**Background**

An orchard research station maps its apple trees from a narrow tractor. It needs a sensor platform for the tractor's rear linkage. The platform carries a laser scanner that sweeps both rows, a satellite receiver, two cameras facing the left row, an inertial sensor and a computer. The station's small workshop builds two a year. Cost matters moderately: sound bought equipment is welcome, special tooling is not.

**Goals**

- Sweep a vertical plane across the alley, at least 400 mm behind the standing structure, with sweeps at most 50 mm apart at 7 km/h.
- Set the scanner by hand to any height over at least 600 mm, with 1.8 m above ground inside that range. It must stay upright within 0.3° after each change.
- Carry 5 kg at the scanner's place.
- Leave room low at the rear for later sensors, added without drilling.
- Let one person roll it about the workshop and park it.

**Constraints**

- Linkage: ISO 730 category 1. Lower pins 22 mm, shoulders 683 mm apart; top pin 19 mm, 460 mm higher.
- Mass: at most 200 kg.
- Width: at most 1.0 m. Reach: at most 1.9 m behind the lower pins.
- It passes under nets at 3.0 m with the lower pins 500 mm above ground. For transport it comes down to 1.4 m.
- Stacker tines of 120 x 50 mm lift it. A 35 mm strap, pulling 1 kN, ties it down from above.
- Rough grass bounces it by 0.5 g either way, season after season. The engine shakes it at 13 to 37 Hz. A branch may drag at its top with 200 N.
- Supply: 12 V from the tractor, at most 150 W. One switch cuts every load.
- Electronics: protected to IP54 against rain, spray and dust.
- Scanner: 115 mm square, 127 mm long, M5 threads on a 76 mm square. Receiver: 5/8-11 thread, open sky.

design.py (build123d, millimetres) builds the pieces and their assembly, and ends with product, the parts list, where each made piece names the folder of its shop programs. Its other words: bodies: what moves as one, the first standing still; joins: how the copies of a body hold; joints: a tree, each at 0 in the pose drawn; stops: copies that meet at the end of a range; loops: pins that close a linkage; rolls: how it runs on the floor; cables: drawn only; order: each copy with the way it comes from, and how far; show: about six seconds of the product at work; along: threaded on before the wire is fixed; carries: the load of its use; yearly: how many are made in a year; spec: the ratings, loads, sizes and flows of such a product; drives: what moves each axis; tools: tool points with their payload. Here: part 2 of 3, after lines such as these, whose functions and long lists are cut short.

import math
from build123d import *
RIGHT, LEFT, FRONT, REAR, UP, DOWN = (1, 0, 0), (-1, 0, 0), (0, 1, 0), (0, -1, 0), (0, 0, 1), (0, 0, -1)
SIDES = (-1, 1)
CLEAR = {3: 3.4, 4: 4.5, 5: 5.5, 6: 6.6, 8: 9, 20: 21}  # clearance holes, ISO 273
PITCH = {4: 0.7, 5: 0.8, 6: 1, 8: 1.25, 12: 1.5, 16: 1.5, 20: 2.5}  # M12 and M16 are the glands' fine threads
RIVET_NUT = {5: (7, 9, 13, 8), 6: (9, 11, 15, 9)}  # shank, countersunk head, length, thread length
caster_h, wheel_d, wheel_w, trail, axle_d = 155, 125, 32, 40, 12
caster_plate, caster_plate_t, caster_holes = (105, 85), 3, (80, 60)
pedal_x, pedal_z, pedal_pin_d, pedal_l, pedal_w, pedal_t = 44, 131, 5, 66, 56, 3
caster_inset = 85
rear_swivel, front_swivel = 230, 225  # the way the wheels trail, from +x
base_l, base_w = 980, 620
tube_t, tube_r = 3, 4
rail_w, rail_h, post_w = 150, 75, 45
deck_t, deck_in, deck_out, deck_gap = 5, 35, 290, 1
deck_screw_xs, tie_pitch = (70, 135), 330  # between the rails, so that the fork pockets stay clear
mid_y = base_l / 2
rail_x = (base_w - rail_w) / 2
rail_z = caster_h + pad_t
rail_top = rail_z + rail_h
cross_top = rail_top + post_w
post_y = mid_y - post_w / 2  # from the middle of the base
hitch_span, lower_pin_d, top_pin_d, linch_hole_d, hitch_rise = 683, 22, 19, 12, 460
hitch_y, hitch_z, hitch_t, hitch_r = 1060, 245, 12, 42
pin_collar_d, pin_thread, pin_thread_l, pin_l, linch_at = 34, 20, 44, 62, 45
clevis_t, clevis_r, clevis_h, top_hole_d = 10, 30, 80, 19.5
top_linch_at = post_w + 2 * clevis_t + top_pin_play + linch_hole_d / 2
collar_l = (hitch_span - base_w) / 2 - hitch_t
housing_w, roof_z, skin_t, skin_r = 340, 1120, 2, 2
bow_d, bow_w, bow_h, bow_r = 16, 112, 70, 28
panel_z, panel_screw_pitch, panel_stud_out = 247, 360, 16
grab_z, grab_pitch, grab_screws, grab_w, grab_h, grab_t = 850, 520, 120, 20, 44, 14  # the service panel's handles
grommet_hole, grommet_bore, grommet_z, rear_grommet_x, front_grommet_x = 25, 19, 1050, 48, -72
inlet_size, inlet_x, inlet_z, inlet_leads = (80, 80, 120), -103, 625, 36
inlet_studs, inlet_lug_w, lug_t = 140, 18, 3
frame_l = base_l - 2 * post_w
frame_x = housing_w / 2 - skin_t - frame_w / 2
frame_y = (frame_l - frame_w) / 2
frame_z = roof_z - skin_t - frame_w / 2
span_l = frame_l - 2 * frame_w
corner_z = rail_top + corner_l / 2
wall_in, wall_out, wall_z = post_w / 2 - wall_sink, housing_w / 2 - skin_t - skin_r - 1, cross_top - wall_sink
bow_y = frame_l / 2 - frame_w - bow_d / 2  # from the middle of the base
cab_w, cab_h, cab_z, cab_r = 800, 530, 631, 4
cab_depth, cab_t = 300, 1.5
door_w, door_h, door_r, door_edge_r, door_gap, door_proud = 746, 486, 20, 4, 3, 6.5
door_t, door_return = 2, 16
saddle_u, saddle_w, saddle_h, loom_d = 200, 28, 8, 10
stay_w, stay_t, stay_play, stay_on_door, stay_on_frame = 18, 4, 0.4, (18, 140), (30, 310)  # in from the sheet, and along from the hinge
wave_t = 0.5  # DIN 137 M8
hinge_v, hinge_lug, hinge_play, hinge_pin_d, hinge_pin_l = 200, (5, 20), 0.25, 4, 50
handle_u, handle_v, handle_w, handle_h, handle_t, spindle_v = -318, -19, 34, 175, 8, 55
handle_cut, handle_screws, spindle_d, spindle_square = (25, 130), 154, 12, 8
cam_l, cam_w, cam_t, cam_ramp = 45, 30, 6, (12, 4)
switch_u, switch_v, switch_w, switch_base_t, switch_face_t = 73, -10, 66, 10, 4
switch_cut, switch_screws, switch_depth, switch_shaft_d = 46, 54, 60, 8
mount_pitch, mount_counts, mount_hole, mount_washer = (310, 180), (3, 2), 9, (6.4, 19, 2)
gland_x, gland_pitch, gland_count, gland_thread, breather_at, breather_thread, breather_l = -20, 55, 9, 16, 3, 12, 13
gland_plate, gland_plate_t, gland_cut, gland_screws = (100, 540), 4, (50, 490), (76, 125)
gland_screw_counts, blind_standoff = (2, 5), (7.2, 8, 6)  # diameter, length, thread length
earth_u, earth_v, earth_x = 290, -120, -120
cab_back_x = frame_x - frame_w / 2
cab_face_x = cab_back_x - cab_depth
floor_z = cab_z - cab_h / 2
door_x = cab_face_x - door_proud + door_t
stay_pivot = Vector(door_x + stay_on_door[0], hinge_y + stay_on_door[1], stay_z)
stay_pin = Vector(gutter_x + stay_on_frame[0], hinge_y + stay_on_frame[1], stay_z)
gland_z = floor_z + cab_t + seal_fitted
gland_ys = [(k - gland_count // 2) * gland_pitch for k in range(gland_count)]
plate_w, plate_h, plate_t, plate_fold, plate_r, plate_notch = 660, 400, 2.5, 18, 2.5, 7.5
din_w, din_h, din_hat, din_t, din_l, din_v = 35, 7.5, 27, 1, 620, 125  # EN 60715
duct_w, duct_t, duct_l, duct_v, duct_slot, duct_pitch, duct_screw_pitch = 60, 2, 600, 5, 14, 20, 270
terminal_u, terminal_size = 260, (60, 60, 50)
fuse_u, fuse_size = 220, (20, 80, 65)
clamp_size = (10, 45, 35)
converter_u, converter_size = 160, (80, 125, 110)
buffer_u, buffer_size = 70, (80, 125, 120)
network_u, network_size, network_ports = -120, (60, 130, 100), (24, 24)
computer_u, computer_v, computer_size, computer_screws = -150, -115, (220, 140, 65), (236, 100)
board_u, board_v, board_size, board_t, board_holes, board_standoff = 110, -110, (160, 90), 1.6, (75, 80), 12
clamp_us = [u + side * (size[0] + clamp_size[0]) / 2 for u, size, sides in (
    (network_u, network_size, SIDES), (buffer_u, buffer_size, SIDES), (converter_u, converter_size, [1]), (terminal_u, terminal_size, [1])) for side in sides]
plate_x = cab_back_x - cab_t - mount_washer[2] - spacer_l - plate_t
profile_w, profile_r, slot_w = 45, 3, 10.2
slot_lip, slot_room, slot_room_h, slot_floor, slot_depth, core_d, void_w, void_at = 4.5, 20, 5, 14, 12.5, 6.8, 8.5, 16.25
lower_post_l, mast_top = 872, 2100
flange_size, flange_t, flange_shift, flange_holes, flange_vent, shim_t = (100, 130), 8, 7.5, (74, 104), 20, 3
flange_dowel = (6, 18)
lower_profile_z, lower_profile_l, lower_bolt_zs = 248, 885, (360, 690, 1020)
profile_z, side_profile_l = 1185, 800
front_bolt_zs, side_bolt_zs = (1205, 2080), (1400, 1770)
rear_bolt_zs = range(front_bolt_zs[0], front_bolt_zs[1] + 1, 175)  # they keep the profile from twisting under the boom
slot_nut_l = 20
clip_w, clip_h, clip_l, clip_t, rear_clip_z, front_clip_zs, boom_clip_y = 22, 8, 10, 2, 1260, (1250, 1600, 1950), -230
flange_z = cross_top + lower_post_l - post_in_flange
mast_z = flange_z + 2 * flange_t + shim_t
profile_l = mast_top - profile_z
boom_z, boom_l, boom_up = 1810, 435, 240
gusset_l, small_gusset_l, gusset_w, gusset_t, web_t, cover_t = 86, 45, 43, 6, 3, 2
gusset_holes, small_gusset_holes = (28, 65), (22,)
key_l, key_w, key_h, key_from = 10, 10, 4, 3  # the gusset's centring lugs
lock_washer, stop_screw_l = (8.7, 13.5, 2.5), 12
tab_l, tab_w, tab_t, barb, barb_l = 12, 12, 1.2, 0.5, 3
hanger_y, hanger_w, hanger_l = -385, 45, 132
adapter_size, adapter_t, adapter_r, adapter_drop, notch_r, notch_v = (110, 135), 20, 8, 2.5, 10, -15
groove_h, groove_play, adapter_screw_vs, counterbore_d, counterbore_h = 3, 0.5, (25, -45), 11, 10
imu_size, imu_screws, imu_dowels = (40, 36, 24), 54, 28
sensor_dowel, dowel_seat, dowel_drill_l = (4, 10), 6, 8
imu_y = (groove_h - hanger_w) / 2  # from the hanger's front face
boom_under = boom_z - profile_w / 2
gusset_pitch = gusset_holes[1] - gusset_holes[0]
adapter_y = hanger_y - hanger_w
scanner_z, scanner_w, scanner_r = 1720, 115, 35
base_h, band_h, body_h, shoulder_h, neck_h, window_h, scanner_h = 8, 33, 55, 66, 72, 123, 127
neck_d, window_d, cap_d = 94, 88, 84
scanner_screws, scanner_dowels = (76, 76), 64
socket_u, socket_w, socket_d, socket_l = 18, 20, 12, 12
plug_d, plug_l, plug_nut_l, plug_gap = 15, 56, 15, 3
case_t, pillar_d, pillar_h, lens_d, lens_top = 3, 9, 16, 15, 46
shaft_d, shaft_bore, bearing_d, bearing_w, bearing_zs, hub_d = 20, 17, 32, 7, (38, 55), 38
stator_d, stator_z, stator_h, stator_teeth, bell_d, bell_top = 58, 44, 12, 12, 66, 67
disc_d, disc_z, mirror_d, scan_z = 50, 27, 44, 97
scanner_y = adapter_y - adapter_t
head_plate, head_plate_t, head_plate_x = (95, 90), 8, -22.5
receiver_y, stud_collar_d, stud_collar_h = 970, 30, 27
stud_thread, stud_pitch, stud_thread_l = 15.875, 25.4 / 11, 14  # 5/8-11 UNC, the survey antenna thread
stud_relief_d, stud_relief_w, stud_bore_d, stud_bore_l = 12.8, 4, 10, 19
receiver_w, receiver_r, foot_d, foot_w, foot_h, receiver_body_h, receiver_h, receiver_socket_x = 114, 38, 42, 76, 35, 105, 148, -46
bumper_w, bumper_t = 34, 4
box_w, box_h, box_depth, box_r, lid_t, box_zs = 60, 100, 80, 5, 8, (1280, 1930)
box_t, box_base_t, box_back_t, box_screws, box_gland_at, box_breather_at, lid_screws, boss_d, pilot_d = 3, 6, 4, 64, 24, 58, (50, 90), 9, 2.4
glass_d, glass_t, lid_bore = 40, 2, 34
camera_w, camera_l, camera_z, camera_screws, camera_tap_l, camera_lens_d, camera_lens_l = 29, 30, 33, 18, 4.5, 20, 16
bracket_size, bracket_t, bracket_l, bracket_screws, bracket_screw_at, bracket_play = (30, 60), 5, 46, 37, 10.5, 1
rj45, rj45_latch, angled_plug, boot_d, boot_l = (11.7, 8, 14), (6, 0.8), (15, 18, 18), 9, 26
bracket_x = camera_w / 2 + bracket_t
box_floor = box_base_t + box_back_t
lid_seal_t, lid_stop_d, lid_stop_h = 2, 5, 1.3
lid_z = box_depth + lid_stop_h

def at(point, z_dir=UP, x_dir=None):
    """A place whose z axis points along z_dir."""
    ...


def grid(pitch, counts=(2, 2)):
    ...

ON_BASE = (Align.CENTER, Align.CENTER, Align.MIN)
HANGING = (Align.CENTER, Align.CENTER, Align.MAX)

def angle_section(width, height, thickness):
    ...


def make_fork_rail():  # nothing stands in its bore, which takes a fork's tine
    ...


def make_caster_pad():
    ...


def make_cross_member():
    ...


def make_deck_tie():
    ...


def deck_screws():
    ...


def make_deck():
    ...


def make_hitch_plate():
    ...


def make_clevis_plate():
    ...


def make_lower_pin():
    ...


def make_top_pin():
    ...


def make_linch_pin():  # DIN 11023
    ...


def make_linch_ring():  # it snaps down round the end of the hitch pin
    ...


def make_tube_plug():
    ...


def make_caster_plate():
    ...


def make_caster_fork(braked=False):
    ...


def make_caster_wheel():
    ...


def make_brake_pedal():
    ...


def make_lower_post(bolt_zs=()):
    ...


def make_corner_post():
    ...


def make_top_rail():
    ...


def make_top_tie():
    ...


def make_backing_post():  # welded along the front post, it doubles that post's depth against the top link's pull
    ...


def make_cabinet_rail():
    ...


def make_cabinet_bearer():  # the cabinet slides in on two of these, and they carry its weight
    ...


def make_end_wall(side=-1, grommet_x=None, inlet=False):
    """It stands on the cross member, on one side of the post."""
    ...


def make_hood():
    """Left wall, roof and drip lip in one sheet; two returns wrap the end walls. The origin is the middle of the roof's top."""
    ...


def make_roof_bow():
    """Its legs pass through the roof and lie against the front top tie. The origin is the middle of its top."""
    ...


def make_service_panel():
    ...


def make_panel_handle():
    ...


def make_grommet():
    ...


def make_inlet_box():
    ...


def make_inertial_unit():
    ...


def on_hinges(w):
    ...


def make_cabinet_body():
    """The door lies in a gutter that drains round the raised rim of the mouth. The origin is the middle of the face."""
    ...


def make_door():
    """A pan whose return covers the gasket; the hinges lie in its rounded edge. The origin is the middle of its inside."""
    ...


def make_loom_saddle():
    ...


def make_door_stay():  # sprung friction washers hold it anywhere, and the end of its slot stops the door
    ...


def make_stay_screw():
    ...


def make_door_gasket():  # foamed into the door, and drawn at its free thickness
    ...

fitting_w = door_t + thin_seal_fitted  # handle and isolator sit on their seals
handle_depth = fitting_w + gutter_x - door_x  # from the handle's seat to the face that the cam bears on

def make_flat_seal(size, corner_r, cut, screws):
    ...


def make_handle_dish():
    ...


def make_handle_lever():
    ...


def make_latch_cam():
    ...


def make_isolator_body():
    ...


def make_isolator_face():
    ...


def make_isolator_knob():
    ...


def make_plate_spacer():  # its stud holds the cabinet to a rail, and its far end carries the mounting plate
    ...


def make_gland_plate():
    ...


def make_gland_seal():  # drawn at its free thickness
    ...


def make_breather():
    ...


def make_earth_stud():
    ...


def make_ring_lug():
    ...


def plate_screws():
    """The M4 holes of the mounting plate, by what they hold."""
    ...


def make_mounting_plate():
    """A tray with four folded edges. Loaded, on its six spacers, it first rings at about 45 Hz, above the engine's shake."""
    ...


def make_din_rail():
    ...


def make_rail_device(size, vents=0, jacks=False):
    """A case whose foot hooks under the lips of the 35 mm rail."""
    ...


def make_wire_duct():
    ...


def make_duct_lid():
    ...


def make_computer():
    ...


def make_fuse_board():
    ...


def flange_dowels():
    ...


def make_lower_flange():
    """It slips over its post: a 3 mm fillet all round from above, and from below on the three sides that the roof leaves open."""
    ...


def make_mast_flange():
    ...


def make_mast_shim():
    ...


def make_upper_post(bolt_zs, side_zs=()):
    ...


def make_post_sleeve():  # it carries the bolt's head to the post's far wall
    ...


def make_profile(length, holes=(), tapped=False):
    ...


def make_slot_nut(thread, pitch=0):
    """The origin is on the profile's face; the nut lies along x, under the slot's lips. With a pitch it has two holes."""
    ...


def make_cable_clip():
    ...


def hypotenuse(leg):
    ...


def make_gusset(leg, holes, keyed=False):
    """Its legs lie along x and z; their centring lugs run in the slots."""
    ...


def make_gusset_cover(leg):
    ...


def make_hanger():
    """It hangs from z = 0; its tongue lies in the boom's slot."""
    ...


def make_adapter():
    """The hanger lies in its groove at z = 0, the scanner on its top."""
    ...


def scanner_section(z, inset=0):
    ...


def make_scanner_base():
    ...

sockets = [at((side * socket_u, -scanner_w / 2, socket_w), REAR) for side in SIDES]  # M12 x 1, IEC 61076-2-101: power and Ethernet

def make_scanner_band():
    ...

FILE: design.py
def make_scanner_body():
    with BuildPart() as body:
        extrude(scanner_section(band_h), amount=body_h - band_h)
        chamfer(body.edges().group_by(Axis.Z)[-1], 3)
        with Locations((0, 0, body_h)):
            Cone(scanner_w / 2 - 4, neck_d / 2, shoulder_h - body_h, align=ON_BASE)
            Cylinder(neck_d / 2, neck_h - body_h, align=ON_BASE)
        with Locations((0, 0, band_h + case_t)):
            Cylinder(window_d / 2 - case_t, neck_h, align=ON_BASE, mode=Mode.SUBTRACT)
            Cylinder(hub_d / 2, bearing_zs[1] + bearing_w - band_h - case_t, align=ON_BASE)
        with Locations((0, 0, bearing_zs[0])):
            Cylinder(bearing_d / 2, neck_h, align=ON_BASE, mode=Mode.SUBTRACT)
        Hole(bearing_d / 2 - 1.5, neck_h)
    return body.part


def make_scanner_window():
    with BuildPart() as window:
        with Locations((0, 0, neck_h)):
            Cone(window_d / 2, cap_d / 2, window_h - neck_h, align=ON_BASE)
            Cone(window_d / 2 - 2, cap_d / 2 - 2, window_h - neck_h, align=ON_BASE, mode=Mode.SUBTRACT)
    return window.part


def make_scanner_cap():
    with BuildPart() as cap:
        with Locations((0, 0, window_h)):
            Cylinder(cap_d / 2, scanner_h - window_h, align=ON_BASE)
        fillet(cap.edges().group_by(Axis.Z)[-1], 2)
    return cap.part


def make_scanner_board():
    with BuildPart() as board:
        extrude(scanner_section(pillar_h, case_t + 1), amount=board_t)
        with Locations((0, 0, pillar_h + board_t)):
            with GridLocations(66, 50, 2, 2):
                Box(14, 14, 2, align=ON_BASE)  # timing, controller, motor driver, supply
            with Locations((0, disc_d / 2 - 3)):
                Box(10, 8, disc_z - pillar_h - board_t - 1, align=ON_BASE)  # encoder read head
    return board.part


def make_scanner_optics():
    with BuildPart() as optics:
        with Locations((0, 0, pillar_h + board_t)):
            Box(lens_d + 7, lens_d + 7, 7, align=ON_BASE)
            Cylinder(lens_d / 2, lens_top - pillar_h - board_t, align=ON_BASE)
    return optics.part


def make_scanner_stator():
    with BuildPart() as stator:
        with BuildSketch(Plane.XY.offset(stator_z)):
            Circle(stator_d / 2)
            with PolarLocations(stator_d / 2, stator_teeth):
                Rectangle(13, 3, mode=Mode.SUBTRACT)
            Circle(hub_d / 2, mode=Mode.SUBTRACT)
        extrude(amount=stator_h)
    return stator.part


def make_scanner_rotor():
    bell_z = stator_z - 1
    with BuildPart() as rotor:
        with Locations((0, 0, bell_z)):
            Cylinder(bell_d / 2, bell_top - bell_z, align=ON_BASE)
            Cylinder(stator_d / 2 + 0.5, bell_top - bell_z - case_t, align=ON_BASE, mode=Mode.SUBTRACT)
        with Locations((0, 0, bell_top)):
            Cylinder(shaft_d / 2, bell_top - disc_z, align=HANGING)
            Cylinder(shaft_d / 2 + 1.5, bell_top - bearing_zs[1] - bearing_w, align=HANGING)
        Hole(shaft_bore / 2, bell_top)
    return rotor.part


def make_scanner_disc():
    with BuildPart() as disc:
        with BuildSketch(Plane.XY.offset(disc_z)):
            Circle(disc_d / 2)
            with PolarLocations(disc_d / 2 - 3, 36):
                Rectangle(3, 1.5, mode=Mode.SUBTRACT)
        extrude(amount=1)
        with Locations((0, 0, disc_z)):
            Cylinder(shaft_d / 2 + 1.5, bearing_zs[0] - disc_z, align=ON_BASE)
        Hole(shaft_d / 2, bell_top)
    return disc.part


def make_scanner_mirror():
    slant = Plane(origin=(0, 0, scan_z), x_dir=FRONT, z_dir=(-1, 0, 1))
    with BuildPart() as carrier:
        with Locations((0, 0, bell_top)):
            Cylinder(mirror_d / 2, window_h - bell_top - 2, align=ON_BASE)
        split(bisect_by=slant.offset(case_t), keep=Keep.BOTTOM)
        with BuildPart(mode=Mode.SUBTRACT):
            with Locations((0, 0, bell_top)):
                Cylinder(mirror_d / 2 - 2, window_h - bell_top, align=ON_BASE)
            with Locations(at((0, 0, scan_z), RIGHT)):
                Cylinder(mirror_d / 2 - 8, mirror_d, align=ON_BASE)
            split(bisect_by=slant, keep=Keep.BOTTOM)
    return carrier.part


def make_bearing_ring(outside, bore):
    with BuildPart() as ring:
        Cylinder(outside / 2, bearing_w, align=ON_BASE)
        Hole(bore / 2)
    return ring.part


def make_plug_nut():
    with BuildPart() as nut:
        Cylinder(plug_d / 2, plug_nut_l, align=ON_BASE)
        chamfer(nut.edges().filter_by(GeomType.CIRCLE), 0.5)
        Hole(socket_d / 2, socket_l - plug_gap)
    return nut.part


def make_scanner_plug():
    with BuildPart() as plug:
        Cylinder(plug_d / 2, plug_l - plug_nut_l, align=ON_BASE)
        chamfer(plug.edges().group_by(Axis.Z)[-1], 14, 3, reference=plug.faces().filter_by(GeomType.CYLINDER)[0])
    return plug.part


# ---------------------------------------------------------------- receiver and cameras

def make_head_plate():
    """The origin is over the front face of the front post."""
    with BuildPart() as plate:
        with BuildSketch():
            with Locations((head_plate_x, 0)):
                RectangleRounded(*head_plate, 4)
            with Locations((0, profile_w / 2)):
                Circle(CLEAR[8] / 2, mode=Mode.SUBTRACT)
        extrude(amount=head_plate_t)
        with Locations((-profile_w / 2 - small_gusset_holes[0], profile_w / 2)):
            Hole(8 / 2)
        with Locations((0, receiver_y - base_l)):
            Hole(5 / 2)
    return plate.part


def make_antenna_stud():
    top, thread = stud_collar_h + stud_thread_l, stud_thread / 2
    with BuildPart() as stud:
        with BuildSketch(Plane.XZ):
            Polygon((0, 0), (stud_collar_d / 2, 0), (stud_collar_d / 2, stud_collar_h - 1), (stud_collar_d / 2 - 1, stud_collar_h), (stud_relief_d / 2, stud_collar_h),
                    (stud_relief_d / 2, stud_collar_h + stud_relief_w), (thread, stud_collar_h + stud_relief_w), (thread, top - 1.5), (thread - 1.5, top), (0, top), align=None)
        revolve(axis=Axis.Z)
        with Locations((0, 0, top)):
            CounterBoreHole(CLEAR[5] / 2, stud_bore_d / 2, stud_bore_l)
    return stud.part


def make_receiver_foot():
    with BuildPart() as foot:
        with BuildSketch():
            RectangleRounded(foot_d, foot_d, foot_d / 2 - 3)
        with BuildSketch(Plane.XY.offset(foot_h)):
            RectangleRounded(foot_w, foot_w, foot_w / 3)
        loft()
        Hole(stud_thread / 2, stud_thread_l + 3)
    return foot.part


def make_receiver_body():
    with BuildPart() as body:
        with BuildSketch(Plane.XY.offset(foot_h)):
            RectangleRounded(receiver_w, receiver_w, receiver_r)
        extrude(amount=receiver_body_h - foot_h)
        fillet(body.edges().group_by(Axis.Z)[0], 5)
        with BuildSketch(Plane.XY.offset(receiver_body_h)):
            with PolarLocations(receiver_w / 2, 4):
                RectangleRounded(2 * bumper_t, bumper_w, 3)
        extrude(amount=(foot_h - receiver_body_h) * 0.7)
        with Locations((receiver_socket_x, 0, foot_h)):
            Cylinder(6, 14, align=HANGING)  # nine-pole socket with its plug
    return body.part


def make_receiver_dome():
    with BuildPart() as dome:
        with BuildSketch(Plane.XY.offset(receiver_body_h)):
            RectangleRounded(receiver_w, receiver_w, receiver_r)
        extrude(amount=receiver_h - receiver_body_h, taper=8)
        fillet(dome.edges().group_by(Axis.Z)[-1], 18)
    return dome.part


def box_rim(plane=Plane.XY):
    with BuildSketch(plane) as rim:
        RectangleRounded(box_w, box_h, box_r)
        Rectangle(box_w - 2 * box_t, box_h - 2 * box_t, mode=Mode.SUBTRACT)
        with GridLocations(*lid_screws, 2, 2):
            RectangleRounded(boss_d, boss_d, 2)
        RectangleRounded(box_w, box_h, box_r, mode=Mode.INTERSECT)
    return rim.sketch


def bracket_holes():
    """Where the bracket's screws stand in the camera's base."""
    return [(bracket_x - bracket_screw_at, side * bracket_screws / 2) for side in SIDES]


def make_camera_base():  # it leads the camera's 3 W into the mast, about 4 K/W in all
    with BuildPart() as base:
        with BuildSketch():
            RectangleRounded(box_w, box_h, box_r)
            with GridLocations(0, box_screws, 1, 2):
                Circle(CLEAR[6] / 2, mode=Mode.SUBTRACT)
        extrude(amount=box_base_t)
        with Locations(*bracket_holes()):
            Hole(4 / 2)
    return base.part


def camera_holes():
    """The heights of the camera's two screws over the mast's face."""
    return [camera_z + (camera_l + side * camera_screws) / 2 for side in SIDES]


def make_camera_bracket():
    with BuildPart() as bracket:
        extrude(angle_section(*bracket_size, bracket_t), amount=bracket_l / 2, both=True)
        with Locations(*[at((bracket_screw_at, 0, y), REAR) for _, y in bracket_holes()]):
            Hole(CLEAR[4] / 2, bracket_t)
        with Locations(*[at((0, z - box_base_t, 0), LEFT) for z in camera_holes()]):
            Hole(CLEAR[3] / 2, bracket_t)
    return bracket.part


def make_camera_box():
    with BuildPart() as box:
        with BuildSketch(Plane.XY.offset(box_base_t)):
            RectangleRounded(box_w, box_h, box_r)
            with Locations((bracket_x - bracket_size[0] / 2, 0)):  # the bracket stands on the base through this window
                RectangleRounded(bracket_size[0] + 2 * bracket_play, bracket_l + 2 * bracket_play, bracket_play, mode=Mode.SUBTRACT)
            with GridLocations(0, box_screws, 1, 2):
                Circle(CLEAR[6] / 2, mode=Mode.SUBTRACT)
        extrude(amount=box_back_t)
        extrude(box_rim(Plane.XY.offset(box_floor)), amount=box_depth - box_floor)
        with Locations((0, 0, lid_z)), GridLocations(*lid_screws, 2, 2):
            Cylinder(lid_stop_d / 2, lid_stop_h, align=HANGING)  # the lid stops on these
            Hole(pilot_d / 2, 14)
        for z, thread_d in ((box_gland_at, gland_thread), (box_breather_at, breather_thread)):
            with Locations(at((0, -box_h / 2, z), REAR)):
                Hole(thread_d / 2 + 0.3, box_t)
    return box.part


def make_lid_seal():  # drawn at its free thickness
    with BuildPart() as seal:
        extrude(box_rim(), amount=lid_seal_t)
        with GridLocations(*lid_screws, 2, 2):
            Hole(lid_stop_d / 2 + 0.2)
    return seal.part


def make_camera_lid():
    with BuildPart() as lid:
        with BuildSketch():
            RectangleRounded(box_w, box_h, box_r)
        extrude(amount=lid_t)
        Hole(lid_bore / 2)
        Hole(glass_d / 2 + 0.4, glass_t + 0.5)
        with GridLocations(*lid_screws, 2, 2):
            Hole(CLEAR[3] / 2)
    return lid.part


def make_camera_glass():
    with BuildPart() as glass:
        Cylinder(glass_d / 2, glass_t, align=ON_BASE)
    return glass.part


latch_y, latch_z = rj45[1] / 2 + 2 * rj45_latch[1], 2  # the back of the plug's latch, and how deep in the jack it catches


def make_camera():
    with BuildPart() as camera:
        Box(camera_w, camera_w, camera_l, align=ON_BASE)
        Cylinder(camera_lens_d / 2, camera_l + camera_lens_l, align=ON_BASE)
        with Locations(*[at((camera_w / 2, 0, z - camera_z), RIGHT) for z in camera_holes()]):
            Hole(3 / 2, camera_tap_l)
        Box(rj45[0] + 0.1, rj45[1] + 0.1, rj45[2], align=ON_BASE, mode=Mode.SUBTRACT)  # RJ45, IEC 60603-7
        for z, high in ((0, latch_y), (latch_z, latch_y + 2 * barb)):
            with Locations((0, 0, z)):
                Box(rj45_latch[0] + 0.4, high, rj45[2] - z, align=(Align.CENTER, Align.MIN, Align.MIN), mode=Mode.SUBTRACT)
    return camera.part


def make_camera_plug():
    under, root = latch_y - rj45_latch[1], rj45[2] - 1.5
    with BuildPart() as plug:
        Box(*rj45, align=ON_BASE)
        with Locations((0, rj45[1] / 2, 0)):
            Box(*angled_plug, align=(Align.CENTER, Align.MAX, Align.MAX))
        with Locations(at((0, 0, -angled_plug[2] / 2), REAR)):
            Cylinder(boot_d / 2, boot_l, align=ON_BASE)
        with BuildSketch(Plane.YZ):
            Polygon((0, root), (under, root), (under, -4), (latch_y, -4), (latch_y, latch_z), (latch_y + barb, latch_z), (latch_y, latch_z + barb_l), (latch_y, root), (under, rj45[2]), (0, rj45[2]), align=None)
        extrude(amount=rj45_latch[0] / 2, both=True)
    return plug.part


# ---------------------------------------------------------------- standard parts

CAP_HEAD = {3: 5.5, 4: 7, 5: 8.5, 6: 10, 8: 13}
BUTTON_HEAD = {4: (7.6, 2.2), 5: (9.5, 2.75), 6: (10.5, 3.3), 8: (14, 4.4)}
NUT = {5: (8, 4.7, 6.2), 6: (10, 5.2, 7), 8: (13, 6.8, 9.2), 12: (18, 6, 6), 16: (24, 8, 8), 20: (30, 18, 24)}  # across flats, height, height with the nylon insert
WASHER = {5: (5.3, 10, 1), 6: (6.4, 12, 1.6), 8: (8.4, 16, 1.6), 20: (21, 37, 3)}
STANDOFF_3, CLINCH_4 = 4.2, (5.4, 0.9, 7.9, 2)  # a standoff's diameter; a clinch nut's shank and body


def make_cap_screw(d, length):
    with BuildPart() as screw:
        Cylinder(CAP_HEAD[d] / 2, d, align=ON_BASE)
        chamfer(screw.edges().group_by(Axis.Z)[-1], d / 10)
        Cylinder(d / 2, length, align=HANGING)
        with BuildSketch(Plane.XY.offset(d)):
            RegularPolygon(0.4 * d, 6, major_radius=False)
        extrude(amount=-0.55 * d, mode=Mode.SUBTRACT)
    return screw.part


def make_round_head_screw(d, length, head=None):
    head_d, head_h = head or BUTTON_HEAD[d]
    with BuildPart() as screw:
        with BuildSketch(Plane.XZ):
            with BuildLine():
                Polyline((0.22 * head_d, head_h), (0, head_h), (0, -length), (d / 2, -length), (d / 2, 0), (head_d / 2, 0), (head_d / 2, 0.15 * head_h))
                RadiusArc((head_d / 2, 0.15 * head_h), (0.22 * head_d, head_h), -0.6 * head_d)
            make_face()
        revolve(axis=Axis.Z)
        with BuildSketch(Plane.XY.offset(head_h)):
            RegularPolygon(0.3 * d, 6, major_radius=False)
        extrude(amount=-0.6 * head_h, mode=Mode.SUBTRACT)
    return screw.part


def make_hex_bolt(d, length):
    with BuildPart() as bolt:
        with BuildSketch():
            RegularPolygon(NUT[d][0] / 2, 6, major_radius=False)
        extrude(amount=0.66 * d)
        Cylinder(d / 2, length, align=HANGING)
    return bolt.part


def make_set_screw(d, length):
    with BuildPart() as screw:
        Cylinder(d / 2, length, align=HANGING)
        with BuildSketch():
            RegularPolygon(d / 4, 6, major_radius=False)
        extrude(amount=-d / 2, mode=Mode.SUBTRACT)
    return screw.part


def make_nut(d, nylon=True):
    flats, height, overall = NUT[d]
    with BuildPart() as nut:
        with BuildSketch():
            RegularPolygon(flats / 2, 6, major_radius=False)
        extrude(amount=height)
        if nylon:
            Cylinder(0.45 * flats, overall, align=ON_BASE)
        Hole(d / 2)
    return nut.part


def make_washer(bore, outside, thickness):
    with BuildPart() as washer:
        Cylinder(outside / 2, thickness, align=ON_BASE)
        Hole(bore / 2)
    return washer.part


def make_standoff(d, outside, length, thread_l):
    with BuildPart() as standoff:
        Cylinder(outside / 2, length, align=ON_BASE)
        with Locations((0, 0, length)):
            Hole(d / 2, thread_l)
    return standoff.part


def make_pin(d, length):
    with BuildPart() as pin:
        Cylinder(d / 2, length, align=ON_BASE)
        chamfer(pin.edges().filter_by(GeomType.CIRCLE), d / 10)
    return pin.part


def make_clinch_stud(d, length):
    with BuildPart() as stud:
        Cylinder(d / 2, length, align=ON_BASE)
    return stud.part


def make_clinch_nut():
    with BuildPart() as nut:
        Cylinder(CLINCH_4[0] / 2, CLINCH_4[1], align=HANGING)
        Cylinder(CLINCH_4[2] / 2, CLINCH_4[3], align=ON_BASE)
        Hole(4 / 2)
    return nut.part


def make_rivet_nut(d):
    """As set: its shank is upset behind the tube's wall."""
    shank, head, length, thread_l = RIVET_NUT[d]
    with BuildPart() as nut:
        Cone(shank / 2, head / 2, (head - shank) / 2, align=HANGING)
        Cylinder(shank / 2, length, align=HANGING)
        with Locations((0, 0, -tube_t)):
            Cylinder(head / 2, 1.5, align=HANGING)
        Hole(d / 2)
        Hole(CLEAR[d] / 2, length - thread_l)
    return nut.part


def make_gland():  # its rubber insert closes on cables of 4.5 to 10 mm and is left out
    with BuildPart() as gland:
        with BuildSketch():
            RegularPolygon(19 / 2, 6, major_radius=False)
        extrude(amount=3.5)
        Cylinder(gland_thread / 2, 8, align=HANGING)
        Cylinder(15.2 / 2, 25, align=ON_BASE)
        with Locations((0, 0, 5.5)):
            Cylinder(21.2 / 2, 14, align=ON_BASE)
        with Locations((0, 0, 19.5)):
            Cone(21.2 / 2, 15.2 / 2, 5.5, align=ON_BASE)
        Hole(9.8 / 2)
    return gland.part


# ---------------------------------------------------------------- places

middle = Pos(0, mid_y, 0)
left_right = [middle, middle * Rot(0, 0, 180)]
rear_mast, front_mast = Pos(0, post_w / 2, 0) * Rot(0, 0, 180), Pos(0, base_l - post_w / 2, 0)  # each mast's profile is on its own +y
masts = [rear_mast, front_mast]
caster_spots = [(side * rail_x, y) for y in (caster_inset, base_l - caster_inset) for side in SIDES]
swivels = [rear_swivel, rear_swivel, front_swivel, front_swivel]
forks = [Pos(x, y, 0) * Rot(0, 0, angle) for (x, y), angle in zip(caster_spots, swivels)]
caster_bolts = [(x + dx, y + dy) for x, y in caster_spots for dx, dy in grid(caster_holes)]
lower_pins = [at((side * (base_w / 2 + hitch_t), hitch_y, hitch_z), (side, 0, 0), UP) for side in SIDES]
top_pin = at((-post_w / 2 - clevis_t, hitch_y, hitch_z + hitch_rise), RIGHT, UP)
linch_pins = [*[pin * at((0, 0, collar_l + linch_at), RIGHT, FRONT) for pin in lower_pins],
              top_pin * at(((top_pin_d - lower_pin_d) / 2, 0, top_linch_at), RIGHT, FRONT)]  # each head rests on its pin
on_panel = at((housing_w / 2 - skin_t, mid_y, corner_z), RIGHT, FRONT)
on_inertial = at((hanger_w / 2, hanger_y + imu_y, scanner_z), RIGHT, UP)


def facing_door(x):
    return at((x, mid_y, cab_z), LEFT, REAR)


on_back, on_plate, on_door = facing_door(cab_back_x), facing_door(plate_x), facing_door(door_x)
on_handle = on_door * Pos(handle_u, handle_v, fitting_w)
on_spindle = on_handle * Pos(0, spindle_v, 0)
on_switch = on_door * Pos(switch_u, switch_v, fitting_w)
on_board = on_plate * Pos(board_u, board_v, board_standoff - plate_t)
flipped = Rot(180, 0, 0)
mounts = [on_back * Pos(u, v, 0) for u, v in grid(mount_pitch, mount_counts)]
glands = [at((gland_x, mid_y + y, gland_z), DOWN) for y in gland_ys]
gland_screw_spots = [at((gland_x + x, mid_y + y, floor_z), DOWN) for x, y in grid(gland_screws, gland_screw_counts)]
deck_nuts = [side * Pos(x, y, rail_top) for side in left_right for x, y in deck_screws()]
panel_nuts = [on_panel * Pos(u, v, 0) for u, v in grid((2 * frame_y, panel_screw_pitch), (2, 3))]
panel_studs, panel_screws = panel_nuts[2::3], [place for k, place in enumerate(panel_nuts) if k % 3 != 2]  # the panel hangs on two studs at its top
panel_handles = [on_panel * Pos(side * grab_pitch / 2, grab_z - corner_z, 0) for side in SIDES]
inlet_spots = [at((inlet_x, base_l - post_w, inlet_z + side * inlet_studs / 2), FRONT) for side in SIDES]
stay_screws = [Pos(stay_pivot), Pos(stay_pin)]
slide_t = WASHER[8][2]
earth_studs = [at((earth_x, mid_y - earth_u, floor_z + cab_t), UP, FRONT), on_door * at((earth_u, earth_v, 0), DOWN, FRONT)]
flange_bolts = [mast * Pos(x, y + flange_shift, 0) for mast in masts for x, y in grid(flange_holes)]
mast_bolts = [mast * Pos(0, 0, z) for mast, zs in zip(masts, (rear_bolt_zs, front_bolt_zs)) for z in zs]
on_scanner = at((0, scanner_y, scanner_z), REAR, RIGHT)
on_adapter = at((0, adapter_y, scanner_z), REAR, RIGHT)
boom_gusset = at((0, -profile_w, boom_under), DOWN, REAR)
small_gussets = [at((0, hanger_y, boom_under), DOWN, FRONT), at((-profile_w / 2, base_l + profile_w / 2, mast_top), DOWN, LEFT)]
on_receiver = Pos(0, receiver_y, mast_top + head_plate_t + stud_collar_h)
boxes = [at((-post_w / 2 - profile_w, base_l - post_w / 2, z), LEFT, REAR) for z in box_zs]
box_glands = [box * at((0, -box_h / 2, box_gland_at), REAR) for box in boxes]
box_breathers = [box * at((0, -box_h / 2, box_breather_at), REAR) for box in boxes]
stop_nuts = [at((0, -profile_w, z), REAR, UP) for z in (boom_under - key_from + slot_nut_l / 2 + boom_up, boom_under - gusset_l - slot_nut_l / 2)]


def on_leg(gusset, leg, hole, height=0):
    """The place of a screw or slot nut on a gusset's x or z leg."""
    return gusset * (at((hole, 0, height), UP, RIGHT) if leg == "x" else at((height, 0, hole), RIGHT, UP))


if __name__ == "__main__":
    fork_rail, caster_pad, cross_member, deck = make_fork_rail(), make_caster_pad(), make_cross_member(), make_deck()
    hitch_plate, clevis_plate, lower_pin, tube_plug = make_hitch_plate(), make_clevis_plate(), make_lower_pin(), make_tube_plug()
    linch_pin, linch_ring = make_linch_pin(), make_linch_ring()
    caster_top, braked_fork, plain_fork, wheel, pedal = make_caster_plate(), make_caster_fork(True), make_caster_fork(), make_caster_wheel(), make_brake_pedal()
    corner_post, top_rail, top_tie, cabinet_rail, grommet = make_corner_post(), make_top_rail(), make_top_tie(), make_cabinet_rail(), make_grommet()
    deck_tie, bearer, end_wall, panel_handle, spacer = make_deck_tie(), make_cabinet_bearer(), make_end_wall(), make_panel_handle(), make_plate_spacer()
    breather, gland, earth_stud, ring_lug, end_clamp = make_breather(), make_gland(), make_earth_stud(), make_ring_lug(), make_rail_device(clamp_size)
    lower_flange, flange, shim, sleeve, clip = make_lower_flange(), make_mast_flange(), make_mast_shim(), make_post_sleeve(), make_cable_clip()
    side_profile = make_profile(side_profile_l, [z - profile_z for z in side_bolt_zs])
    small_gusset, small_cover = make_gusset(small_gusset_l, small_gusset_holes), make_gusset_cover(small_gusset_l)
    race_split = (shaft_d + bearing_d) / 2
    inner_ring, outer_ring, plug = make_bearing_ring(race_split - 0.1, shaft_d), make_bearing_ring(bearing_d, race_split), make_scanner_plug()
    camera_box, lid_seal, camera_lid, camera_glass, camera = make_camera_box(), make_lid_seal(), make_camera_lid(), make_camera_glass(), make_camera()
    camera_base, camera_bracket, camera_plug, plug_nut = make_camera_base(), make_camera_bracket(), make_camera_plug(), make_plug_nut()
    slot_nut_8, slot_nut_6, slot_bar = make_slot_nut(8), make_slot_nut(6), make_slot_nut(8, gusset_pitch)
    nut_6, nut_20, breather_nut, gland_nut = make_nut(6), make_nut(20), make_nut(breather_thread, False), make_nut(gland_thread, False)
    nut_5, rivet_nut_5, rivet_nut_6, clinch_nut, stud_5x14 = make_nut(5), make_rivet_nut(5), make_rivet_nut(6), make_clinch_nut(), make_clinch_stud(5, 14)
    washer_5, washer_6, washer_8, washer_20 = (make_washer(*WASHER[d]) for d in (5, 6, 8, 20))
    sealing_washer, wedge_washer, wave_washer = make_washer(*mount_washer), make_washer(*lock_washer), make_washer(*WASHER[8][:2], wave_t)
    hex_8x12, set_8x12, set_5x30, stay_screw = make_hex_bolt(8, 12), make_set_screw(8, stop_screw_l), make_set_screw(5, 30), make_stay_screw()
    cap_8x16, cap_8x20, cap_6x90, cap_6x50, cap_6x20, cap_5x30, cap_4x10, cap_3x8 = (
        make_cap_screw(*size) for size in ((8, 16), (8, 20), (6, 90), (6, 50), (6, 20), (5, 30), (4, 10), (3, 8)))
    button_8x55, button_6x10, button_5x20, button_5x16, button_5x12, button_5x10, button_4x8, button_4x6 = (
        make_round_head_screw(*size) for size in ((8, 55), (6, 10), (5, 20), (5, 16), (5, 12), (5, 10), (4, 8), (4, 6)))
    pan_3x6, tapping_19 = make_round_head_screw(3, 6, (5.6, 2.4)), make_round_head_screw(2.9, 19, (5.5, 2.4))
    standoff_4, standoff_3 = make_standoff(4, *blind_standoff), make_standoff(3, STANDOFF_3, board_standoff, board_standoff)
    hinge_pin, dowel_6, dowel_4 = make_pin(hinge_pin_d, hinge_pin_l), make_pin(*flange_dowel), make_pin(*sensor_dowel)
    slot_floor_at = profile_w / 2 - slot_depth

    assembly = Compound(children=[
        *[side * Pos(-rail_x, 0, rail_z + rail_h / 2) * fork_rail for side in left_right],  # Fork rail
        *[Pos(x, y, caster_h) * caster_pad for x, y in caster_spots],  # Caster pad
        *[Pos(0, mid_y + side * post_y, rail_top + post_w / 2) * cross_member for side in SIDES],  # Cross member
        *[middle * Pos(0, y, rail_top - post_w / 2) * deck_tie for _, y in grid((0, tie_pitch), (1, 3))],  # Deck tie

        *[side * Pos(0, 0, rail_top) * deck for side in left_right],  # Deck
        *[place * rivet_nut_5 for place in deck_nuts + panel_nuts],  # Rivet nut M5
        *[place * Pos(0, 0, deck_t) * button_5x20 for place in deck_nuts],  # Deck screw
        *[at((side * base_w / 2, post_w / 2, rail_top + post_w / 2), (side, 0, 0), UP) * tube_plug for side in SIDES],  # Tube plug
        Pos(0, post_w / 2, mast_top) * tube_plug,  # Tube plug-3
        *[at((side * base_w / 2, hitch_y, hitch_z), (side, 0, 0), FRONT) * hitch_plate for side in SIDES],  # Hitch plate
        *[at((side * post_w / 2, hitch_y, hitch_z + hitch_rise), (side, 0, 0), FRONT) * clevis_plate for side in SIDES],  # Clevis plate
        *[pin * lower_pin for pin in lower_pins],  # Lower pin
        *[pin * Pos(0, 0, -hitch_t) * flipped * washer_20 for pin in lower_pins],  # Pin washer
        *[pin * Pos(0, 0, -hitch_t - WASHER[20][2]) * flipped * nut_20 for pin in lower_pins],  # Pin nut
        top_pin * make_top_pin(),  # Top pin-1
        *[place * linch_pin for place in linch_pins],  # Linch pin
        *[place * linch_ring for place in linch_pins],  # Linch ring

        *[Pos(x, y, 0) * caster_top for x, y in caster_spots],  # Caster plate
        *[fork * braked_fork for fork in forks[:2]],  # Braked fork
        *[fork * plain_fork for fork in forks[2:]],  # Plain fork
        *[fork * at((trail, 0, wheel_d / 2), FRONT) * wheel for fork in forks],  # Caster wheel
        *[fork * Pos(pedal_x, 0, pedal_z) * pedal for fork in forks[:2]],  # Brake pedal
        *[Pos(x, y, caster_h - caster_plate_t) * flipped * washer_8 for x, y in caster_bolts],  # Caster washer
        *[Pos(x, y, caster_h - caster_plate_t - WASHER[8][2]) * flipped * hex_8x12 for x, y in caster_bolts],  # Caster bolt

        rear_mast * Pos(0, 0, cross_top) * make_lower_post(lower_bolt_zs),  # Rear lower post-1
        front_mast * Pos(0, 0, cross_top) * make_lower_post(),  # Front lower post-1
        at((0, post_w, wall_z), REAR, RIGHT) * make_end_wall(1, rear_grommet_x),  # Rear wall-1
        at((0, base_l - post_w + skin_t, wall_z), REAR, RIGHT) * make_end_wall(-1, front_grommet_x, inlet=True),  # Front wall-1
        *[side * at((0, -frame_l / 2, wall_z), REAR, RIGHT) * end_wall for side in left_right],  # End wall
        middle * Pos(0, frame_y, corner_z) * make_backing_post(),  # Backing post-1
        *[middle * Pos(x, y, corner_z) * corner_post for x, y in grid((2 * frame_x, 2 * frame_y))],  # Corner post
        *[middle * Pos(side * frame_x, 0, frame_z) * top_rail for side in SIDES],  # Top rail
        *[side * Pos(0, -frame_y, frame_z) * top_tie for side in left_right],  # Top tie
        *[middle * Pos(frame_x, 0, cab_z + side * mount_pitch[1] / 2) * cabinet_rail for side in SIDES],  # Cabinet rail
        *[side * at((0, -span_l / 2, floor_z), LEFT, FRONT) * bearer for side in left_right],  # Cabinet bearer
        middle * Pos(0, 0, roof_z) * make_hood(),  # Hood-1
        middle * Pos(0, bow_y, roof_z + bow_h) * make_roof_bow(),  # Roof bow-1
        on_panel * make_service_panel(),  # Service panel-1
        *[place * Pos(0, 0, skin_t) * washer_5 for place in panel_nuts],  # Panel washer
        *[place * Pos(0, 0, skin_t + WASHER[5][2]) * button_5x16 for place in panel_screws],  # Panel screw
        *[place * Pos(0, 0, panel_stud_out) * set_5x30 for place in panel_studs],  # Panel stud
        *[place * Pos(0, 0, skin_t + WASHER[5][2]) * nut_5 for place in panel_studs],  # Panel nut
        *[place * Pos(0, 0, skin_t) * panel_handle for place in panel_handles],  # Panel handle
        *[place * Pos(side * grab_screws / 2, 0, 0) * flipped * button_5x10 for place in panel_handles for side in SIDES],  # Handle screw
        at((rear_grommet_x, post_w - skin_t / 2, grommet_z), REAR) * grommet,  # Grommet-1
        at((front_grommet_x, base_l - post_w + skin_t / 2, grommet_z), FRONT) * grommet,  # Grommet-2
        Pos(inlet_x, base_l - post_w + skin_t, inlet_z) * make_inlet_box(),  # Inlet box-1
        *[place * stud_5x14 for place in inlet_spots],  # Inlet stud
        *[place * Pos(0, 0, skin_t + lug_t) * nut_5 for place in inlet_spots],  # Inlet nut

        facing_door(cab_face_x) * make_cabinet_body(),  # Cabinet body-1
        *[mount * Pos(0, 0, cab_t) * sealing_washer for mount in mounts],  # Mount washer
        *[mount * Pos(0, 0, cab_t + mount_washer[2]) * spacer for mount in mounts],  # Plate spacer
        Pos(gland_x, mid_y, floor_z + cab_t) * make_gland_seal(),  # Gland seal-1
        Pos(gland_x, mid_y, gland_z) * make_gland_plate(),  # Gland plate-1
        *[place * Pos(0, 0, -cab_t - blind_standoff[1]) * standoff_4 for place in gland_screw_spots],  # Blind standoff
        *[place * button_4x6 for place in gland_screw_spots],  # Gland plate screw
        *[place * gland for k, place in enumerate(glands) if k != breather_at],  # Gland
        glands[breather_at] * breather,  # Breather-1
        *[place * Pos(0, 0, -gland_plate_t) * flipped * gland_nut for k, place in enumerate(glands) if k != breather_at],  # Gland nut
        glands[breather_at] * Pos(0, 0, -gland_plate_t) * flipped * breather_nut,  # Breather nut-1
        *[stud * earth_stud for stud in earth_studs],  # Earth stud
        *[stud * Pos(0, 0, 1) * ring_lug for stud in earth_studs],  # Ring lug
        *[stud * Pos(0, 0, 2) * nut_6 for stud in earth_studs],  # Earth nut

        on_door * make_door(),  # Door-1
        on_door * Pos(saddle_u, switch_v, 0) * flipped * make_loom_saddle(),  # Loom saddle-1
        on_door * make_door_gasket(),  # Door gasket-1
        *[on_door * hinge * Pos(0, 0, -hinge_pin_l / 2) * hinge_pin for hinge in on_hinges(door_t - door_edge_r)],  # Hinge pin
        at(stay_pivot + Vector(0, 0, slide_t + stay_t / 2), UP, stay_pin - stay_pivot) * make_door_stay(),  # Door stay-1
        *[place * Pos(0, 0, z) * washer_8 for place in stay_screws for z in (0, slide_t + stay_t)],  # Stay washer
        *[place * Pos(0, 0, 2 * slide_t + stay_t) * wave_washer for place in stay_screws],  # Stay spring
        *[place * stay_screw for place in stay_screws],  # Stay screw
        on_handle * make_flat_seal((handle_w, handle_h), 6, handle_cut, grid((0, handle_screws), (1, 2))),  # Handle seal-1
        on_handle * make_handle_dish(),  # Handle dish-1
        on_spindle * make_handle_lever(),  # Handle lever-1
        on_spindle * Pos(0, 0, -handle_depth) * make_latch_cam(),  # Latch cam-1
        on_spindle * Pos(0, 0, -handle_depth - cam_t) * flipped * washer_5,  # Cam washer-1
        on_spindle * Pos(0, 0, -handle_depth - cam_t - WASHER[5][2]) * flipped * button_5x10,  # Cam screw-1
        *[on_handle * Pos(0, side * handle_screws / 2, -fitting_w) * flipped * button_4x8 for side in SIDES],  # Door screw
        *[on_switch * Pos(u, v, -fitting_w) * flipped * button_4x8 for u, v in grid((switch_screws, switch_screws))],  # Door screw
        on_switch * make_flat_seal((switch_w, switch_w), 4, (switch_cut, switch_cut), grid((switch_screws, switch_screws))),  # Isolator seal-1
        on_switch * make_isolator_body(),  # Isolator body-1
        on_switch * Pos(0, 0, switch_base_t) * make_isolator_face(),  # Isolator face-1
        on_switch * Pos(0, 0, switch_base_t + switch_face_t + 0.1) * make_isolator_knob(),  # Isolator knob-1

        on_plate * make_mounting_plate(),  # Mounting plate-1
        *[on_plate * Pos(u, v, 0) * button_6x10 for u, v in grid(mount_pitch, mount_counts)],  # Plate screw
        on_plate * Pos(0, din_v, 0) * make_din_rail(),  # Mounting rail-1
        on_plate * Pos(0, duct_v, 0) * make_wire_duct(),  # Wire duct-1
        on_plate * Pos(0, duct_v, duct_w) * make_duct_lid(),  # Duct lid-1
        on_plate * Pos(computer_u, computer_v, 0) * make_computer(),  # Computer-1
        *[on_plate * Pos(u, v, din_t if held == "rail" else duct_t) * button_4x8 for held, spots in plate_screws().items() for u, v in spots],  # Device screw
        *[on_plate * Pos(u, v, -plate_t) * flipped * clinch_nut for spots in plate_screws().values() for u, v in spots],  # Clinch nut
        on_plate * Pos(terminal_u, din_v, 0) * make_rail_device(terminal_size),  # Terminal strip-1
        on_plate * Pos(fuse_u, din_v, 0) * make_rail_device(fuse_size),  # Main fuse-1
        *[on_plate * Pos(u, din_v, 0) * end_clamp for u in clamp_us],  # End clamp
        on_plate * Pos(converter_u, din_v, 0) * make_rail_device(converter_size, vents=9),  # Converter-1
        on_plate * Pos(buffer_u, din_v, 0) * make_rail_device(buffer_size, vents=5),  # Buffer-1
        on_plate * Pos(network_u, din_v, 0) * make_rail_device(network_size, jacks=True),  # Network switch-1
        *[on_board * Pos(u, v, -board_standoff) * standoff_3 for u, v in grid(board_holes, (3, 2))],  # Board standoff
        on_board * make_fuse_board(),  # Fuse board-1
        *[on_board * Pos(u, v, board_t) * pan_3x6 for u, v in grid(board_holes, (3, 2))],  # Board screw

        *[mast * Pos(0, 0, flange_z) * lower_flange for mast in masts],  # Lower flange
        *[mast * Pos(0, 0, mast_z - flange_t) * flange for mast in masts],  # Mast flange
        *[mast * Pos(0, 0, flange_z + flange_t) * shim for mast in masts],  # Mast shim
        *[place * Pos(0, 0, mast_z) * cap_8x20 for place in flange_bolts],  # Flange bolt
        *[mast * Pos(x, y, flange_z) * dowel_6 for mast in masts for x, y in flange_dowels()],  # Flange dowel
        rear_mast * Pos(0, 0, mast_z) * make_upper_post(rear_bolt_zs),  # Rear upper post-1
        front_mast * Pos(0, 0, mast_z) * make_upper_post(front_bolt_zs, side_bolt_zs),  # Front upper post-1
        *[place * at((0, -post_w / 2, 0), REAR) * sleeve for place in mast_bolts],  # Post sleeve
        Pos(0, -profile_w / 2, lower_profile_z) * Rot(0, 0, 90) * make_profile(lower_profile_l, [z - lower_profile_z for z in lower_bolt_zs]),  # Lower profile-1
        *[at((0, 0, z), REAR) * rivet_nut_6 for z in lower_bolt_zs],  # Rivet nut M6
        *[mount * rivet_nut_6 for mount in mounts],  # Rivet nut M6
        *[at((0, -profile_w / 2 - slot_floor_at, z), REAR) * cap_6x50 for z in lower_bolt_zs],  # Lower profile bolt
        rear_mast * Pos(0, profile_w, profile_z) * make_profile(profile_l),  # Rear profile-1
        front_mast * Pos(0, profile_w, profile_z) * make_profile(profile_l, tapped=True),  # Front profile-1
        *[place * at((0, -post_w / 2, 0), REAR) * button_8x55 for place in mast_bolts],  # Mast bolt
        *[place * at((0, post_w / 2, 0), REAR, UP) * slot_nut_8 for place in mast_bolts],  # Slot nut M8
        *[front_mast * Pos(side * profile_w, 0, profile_z) * side_profile for side in SIDES],  # Side profile
        *[front_mast * at((-profile_w - slot_floor_at, 0, z), LEFT) * cap_6x90 for z in side_bolt_zs],  # Profile bolt
        *[front_mast * at((post_w / 2, 0, z), LEFT, UP) * slot_nut_6 for z in side_bolt_zs],  # Slot nut M6
        at((profile_w / 2, -profile_w / 2, rear_clip_z), RIGHT, UP) * clip,  # Cable clip-1
        at((0, boom_clip_y, boom_under), DOWN, FRONT) * clip,  # Cable clip-2
        *[at((-profile_w, base_l, z), FRONT, UP) * clip for z in front_clip_zs],  # Cable clip
        *[place * slot_nut_8 for place in stop_nuts],  # Slot nut M8
        *[place * Pos(0, 0, stop_screw_l - slot_depth) * set_8x12 for place in stop_nuts],  # Stop screw

        at((0, -profile_w, boom_z), REAR, RIGHT) * make_profile(boom_l),  # Boom-1
        boom_gusset * make_gusset(gusset_l, gusset_holes, keyed=True),  # Boom gusset-1
        boom_gusset * Location(hypotenuse(gusset_l)) * make_gusset_cover(gusset_l),  # Boom gusset cover-1
        *[on_leg(boom_gusset, leg, sum(gusset_holes) / 2) * slot_bar for leg in "zx"],  # Slot bar
        *[on_leg(boom_gusset, "z", hole, gusset_t) * wedge_washer for hole in gusset_holes],  # Lock washer
        *[on_leg(boom_gusset, "z", hole, gusset_t + lock_washer[2]) * cap_8x20 for hole in gusset_holes],  # Clamp screw
        *[on_leg(boom_gusset, "x", hole, gusset_t) * cap_8x16 for hole in gusset_holes],  # Gusset screw
        *[place * small_gusset for place in small_gussets],  # Small gusset
        *[place * Location(hypotenuse(small_gusset_l)) * small_cover for place in small_gussets],  # Small gusset cover
        *[on_leg(place, leg, small_gusset_holes[0]) * slot_nut_8 for place, leg in zip(small_gussets, "xz")],  # Slot nut M8
        *[on_leg(place, leg, small_gusset_holes[0], gusset_t) * cap_8x16 for place in small_gussets for leg in "zx"],  # Gusset screw
        Pos(0, hanger_y - hanger_w / 2, boom_under) * make_hanger(),  # Scanner hanger-1
        on_adapter * make_adapter(),  # Scanner adapter-1
        *[on_adapter * Pos(0, v, adapter_t - counterbore_h) * cap_6x20 for v in adapter_screw_vs],  # Adapter screw
        *[on_adapter * Pos(u, v, -groove_h) * flipped * cap_5x30 for u, v in grid(scanner_screws)],  # Scanner screw
        *[on_scanner * socket * Pos(0, 0, plug_gap) * plug_nut for socket in sockets],  # Plug nut
        *[on_scanner * socket * Pos(0, 0, plug_gap + plug_nut_l) * plug for socket in sockets],  # Scanner plug
        *[place * Pos(side * pitch / 2, 0, -dowel_seat) * dowel_4 for place, pitch in ((on_scanner, scanner_dowels), (on_inertial, imu_dowels)) for side in SIDES],  # Sensor dowel
        on_inertial * make_inertial_unit(),  # Inertial unit-1
        *[on_inertial * Pos(side * imu_screws / 2, 0, lug_t) * button_5x12 for side in SIDES],  # Inertial screw
        on_scanner * make_scanner_base(),  # Scanner base-1
        on_scanner * make_scanner_band(),  # Scanner band-1
        on_scanner * make_scanner_body(),  # Scanner body-1
        on_scanner * make_scanner_window(),  # Scanner window-1
        on_scanner * make_scanner_cap(),  # Scanner cap-1
        on_scanner * make_scanner_board(),  # Scanner board-1
        on_scanner * make_scanner_optics(),  # Scanner optics-1
        on_scanner * make_scanner_stator(),  # Scanner stator-1
        on_scanner * make_scanner_rotor(),  # Scanner rotor-1
        on_scanner * make_scanner_disc(),  # Scanner encoder disc-1
        on_scanner * make_scanner_mirror(),  # Scanner mirror-1
        *[on_scanner * Pos(0, 0, z) * inner_ring for z in bearing_zs],  # Scanner inner ring
        *[on_scanner * Pos(0, 0, z) * outer_ring for z in bearing_zs],  # Scanner outer ring

        Pos(0, base_l, mast_top) * make_head_plate(),  # Head plate-1
        Pos(0, base_l + profile_w / 2, mast_top + head_plate_t) * make_cap_screw(8, 25),  # Head screw-1
        Pos(0, receiver_y, mast_top + head_plate_t) * make_antenna_stud(),  # Antenna stud-1
        on_receiver * Pos(0, 0, stud_thread_l - stud_bore_l) * cap_5x30,  # Stud screw-1
        on_receiver * make_receiver_foot(),  # Receiver foot-1
        on_receiver * make_receiver_body(),  # Receiver body-1
        on_receiver * make_receiver_dome(),  # Receiver dome-1
        *[box * camera_base for box in boxes],  # Camera base
        *[box * camera_box for box in boxes],  # Camera box
        *[box * at((0, side * box_screws / 2, 0), UP, FRONT) * slot_nut_6 for box in boxes for side in SIDES],  # Slot nut M6
        *[box * Pos(0, side * box_screws / 2, box_floor) * washer_6 for box in boxes for side in SIDES],  # Box washer
        *[box * Pos(0, side * box_screws / 2, box_floor + WASHER[6][2]) * cap_6x20 for box in boxes for side in SIDES],  # Box screw
        *[place * gland for place in box_glands],  # Gland
        *[place * Pos(0, 0, -box_t) * flipped * Rot(0, 0, 90) * gland_nut for place in box_glands],  # Gland nut
        *[place * breather for place in box_breathers],  # Breather
        *[place * Pos(0, 0, -box_t) * flipped * breather_nut for place in box_breathers],  # Breather nut
        *[box * at((bracket_x, 0, box_base_t), FRONT, LEFT) * camera_bracket for box in boxes],  # Camera bracket
        *[box * Pos(x, y, box_base_t + bracket_t) * cap_4x10 for box in boxes for x, y in bracket_holes()],  # Bracket screw
        *[box * Pos(0, 0, camera_z) * camera for box in boxes],  # Camera
        *[box * Pos(0, 0, camera_z) * camera_plug for box in boxes],  # Camera plug
        *[box * at((bracket_x, 0, z), RIGHT) * cap_3x8 for box in boxes for z in camera_holes()],  # Camera screw
        *[box * Pos(0, 0, box_depth) * lid_seal for box in boxes],  # Lid seal
        *[box * Pos(0, 0, lid_z) * camera_lid for box in boxes],  # Camera lid
        *[box * Pos(0, 0, lid_z + 0.5) * camera_glass for box in boxes],  # Camera glass
        *[box * Pos(u, v, lid_z + lid_t) * tapping_19 for box in boxes for u, v in grid(lid_screws)],  # Lid screw
    ])


# ---------------------------------------------------------------- product

BLUE, GREY, ZINC, ALUMINIUM, BLACK = "#4257a6 paint", "#d2d3cb paint", "zinc steel", "aluminium", "black plastic"
S235, S355, DC01, PROFILE = "mild steel S235", "structural steel S355", "steel DC01", "aluminium 6063-T6"
CASTER = "swivel caster 125 mm, 150 kg, plate 105 x 85"
SCANNER = "2D laser scanner 360 degrees, 30 m, 10 to 50 Hz, 24 V 15 W, with brushless direct drive motor"
RECEIVER = "RTK satellite receiver 20 Hz, 24 V 8 W"
LINCH_PIN = "linch pin 11 x 45 with spring clip, DIN 11023"
ENCLOSURE = "sheet-steel wall enclosure 800 x 530 x 300, IP66, with door, gasket and earth studs"
M12_PLUG = "cable plug M12 x 1, keyed, with coupling nut"
HANDLE = "cabinet handle 175 mm with detent, IP65"
ISOLATOR = "rotary isolator switch, 2 poles, 32 A, IP65 front"


def made(name, material, finish, **more):
    return {name: {"folder": name.lower().replace(" ", "_"), "material": material, "finish": finish, **more}}


def bought(name, finish, material, grams, *threads, **more):
    return {"bought": name, "finish": finish, "material": material, "grams": grams, **({"threads": list(threads)} if threads else {}), **more}


def thread(d, start, end, male=False, pitch=None):
    return {"male": male, "d": d, "pitch": pitch or PITCH[d], "from": start, "to": end}


def n(name, *numbers):
    return [f"{name}-{k}" for k in numbers]


def upto(name, last, first=1):
    return n(name, *range(first, last + 1))


def spot(place, point=(0, 0, 0)):
    return tuple((place * Pos(*point)).position)


def way(place, direction=UP):
    return tuple(Vector(spot(place, direction)) - place.position)


def put(copies, direction=UP, travel=100):
    return {"put": [copies] if isinstance(copies, str) else copies, "from": direction, "travel": travel}


def onto_floor(*copies):
    """In through the cabinet's mouth, and down."""
    return {"put": list(copies), "path": [(0, 0, 120), (-300, 0, 0)]}


def into_box(*copies):
    """In through a camera box's mouth, and down."""
    return {"put": list(copies), "path": [(0, 0, 12), (-100, 0, 0)]}


def each_side(name, travel=100, first=1):
    return [put(f"{name}-{first + k}", (side, 0, 0), travel) for k, side in enumerate(SIDES)]


def joined(how, copy, *others):
    return [[copy, other, how] for other in others]


# Sawn and cut edges are deburred before coating. The cut seals are soft closed-cell EPDM, about 30 kPa as fitted.
# The door's gasket is soft polyurethane foam, 20 kPa as fitted: 270 N on the rim, about 2.5 N m at the handle.
pieces = {
    **made("Fork rail", S235, BLUE), **made("Caster pad", S235, BLUE), **made("Cross member", S235, BLUE), **made("Deck tie", S235, BLUE),
    **made("Deck", "aluminium 5052-H32", "#c8b9a2 paint"), **made("Hitch plate", S355, BLUE), **made("Clevis plate", S355, BLUE),
    **made("Lower pin", "alloy steel 42CrMo4", ZINC), **made("Top pin", "alloy steel 42CrMo4", ZINC),
    # The top link pulls 2.2 kN a g. Backed and tied into the frame, the front post takes 23 MPa a g, and no tube over 28; the welds bear a range of 41 for good.
    **made("Front lower post", S235, BLUE), **made("Backing post", S235, BLUE),
    **made("Rear lower post", S235, BLUE), **made("Rear upper post", S235, BLUE), **made("Front upper post", S235, BLUE),
    **made("Rear wall", DC01, BLUE), **made("Front wall", DC01, BLUE), **made("End wall", DC01, BLUE), **made("Hood", DC01, BLUE), **made("Service panel", DC01, BLUE),
    **made("Corner post", S235, BLUE), **made("Top rail", S235, BLUE), **made("Top tie", S235, BLUE), **made("Cabinet rail", S235, BLUE),
    **made("Cabinet bearer", S235, BLUE), **made("Roof bow", S235, BLUE), **made("Door stay", S235, ZINC),
    **made("Gland plate", "aluminium 5052-H32", ALUMINIUM), **made("Gland seal", "foam", "black foam"),
    **made("Mounting plate", "galvanised steel DX51D", ZINC), **made("Fuse board", "FR4", "green plastic"),
    **made("Post sleeve", S235, ZINC), **made("Lower flange", S235, BLUE), **made("Mast flange", S235, BLUE), **made("Mast shim", "aluminium 5052-H32", ALUMINIUM),
    **made("Lower profile", PROFILE, ALUMINIUM), **made("Rear profile", PROFILE, ALUMINIUM), **made("Front profile", PROFILE, ALUMINIUM),
    **made("Side profile", PROFILE, ALUMINIUM), **made("Boom", PROFILE, ALUMINIUM),
    **made("Scanner hanger", "aluminium 6061-T6", "#2a2a66 anodised aluminium"), **made("Scanner adapter", "aluminium 6061-T6", "#1c1c1f anodised aluminium"),
    **made("Head plate", S235, BLUE), **made("Antenna stud", "stainless steel 303", "stainless steel"),
    **made("Camera box", "PA12", "#bfc0ba plastic"), **made("Camera lid", "PA12", "white plastic"), **made("Lid seal", "foam", "black foam"),
    **made("Camera base", "aluminium 5052-H32", ALUMINIUM), **made("Camera bracket", PROFILE, ALUMINIUM),

    "Caster plate": bought(CASTER, ZINC, "steel", 330),
    "Braked fork": bought(CASTER, ZINC, "steel", 520),
    "Plain fork": bought(CASTER, ZINC, "steel", 480),
    "Caster wheel": bought(CASTER, "#8b8a84 plastic", "PA6", 300),
    "Brake pedal": bought(CASTER, ZINC, "steel", 90),
    "Linch pin": bought(LINCH_PIN, ZINC, "steel", 42),
    "Linch ring": bought(LINCH_PIN, ZINC, "spring steel", 5, flexible=True),
    "Tube plug": bought("ribbed tube plug 45 x 45", "#9a978f plastic", "LDPE", 9),
    "Grommet": bought("cable grommet for a 25 mm hole", "black rubber", "rubber EPDM", 3),
    "Inlet box": bought("inlet box, 12 V 25 A socket DIN 9680 and RJ45", "white plastic", "PC", 320),
    **{f"Rivet nut M{d}": bought(f"countersunk blind rivet nut M{d}", ZINC, "steel", grams, thread(d, (0, 0, RIVET_NUT[d][3] - RIVET_NUT[d][2]), (0, 0, -RIVET_NUT[d][2])), set=True)
       for d, grams in ((5, 2), (6, 4))},
    "Panel handle": bought("bow handle 120 mm, M5 threads", BLACK, "PA6-GF30", 60, *[thread(5, (side * grab_screws / 2, 0, 0), (side * grab_screws / 2, 0, 12)) for side in SIDES]),
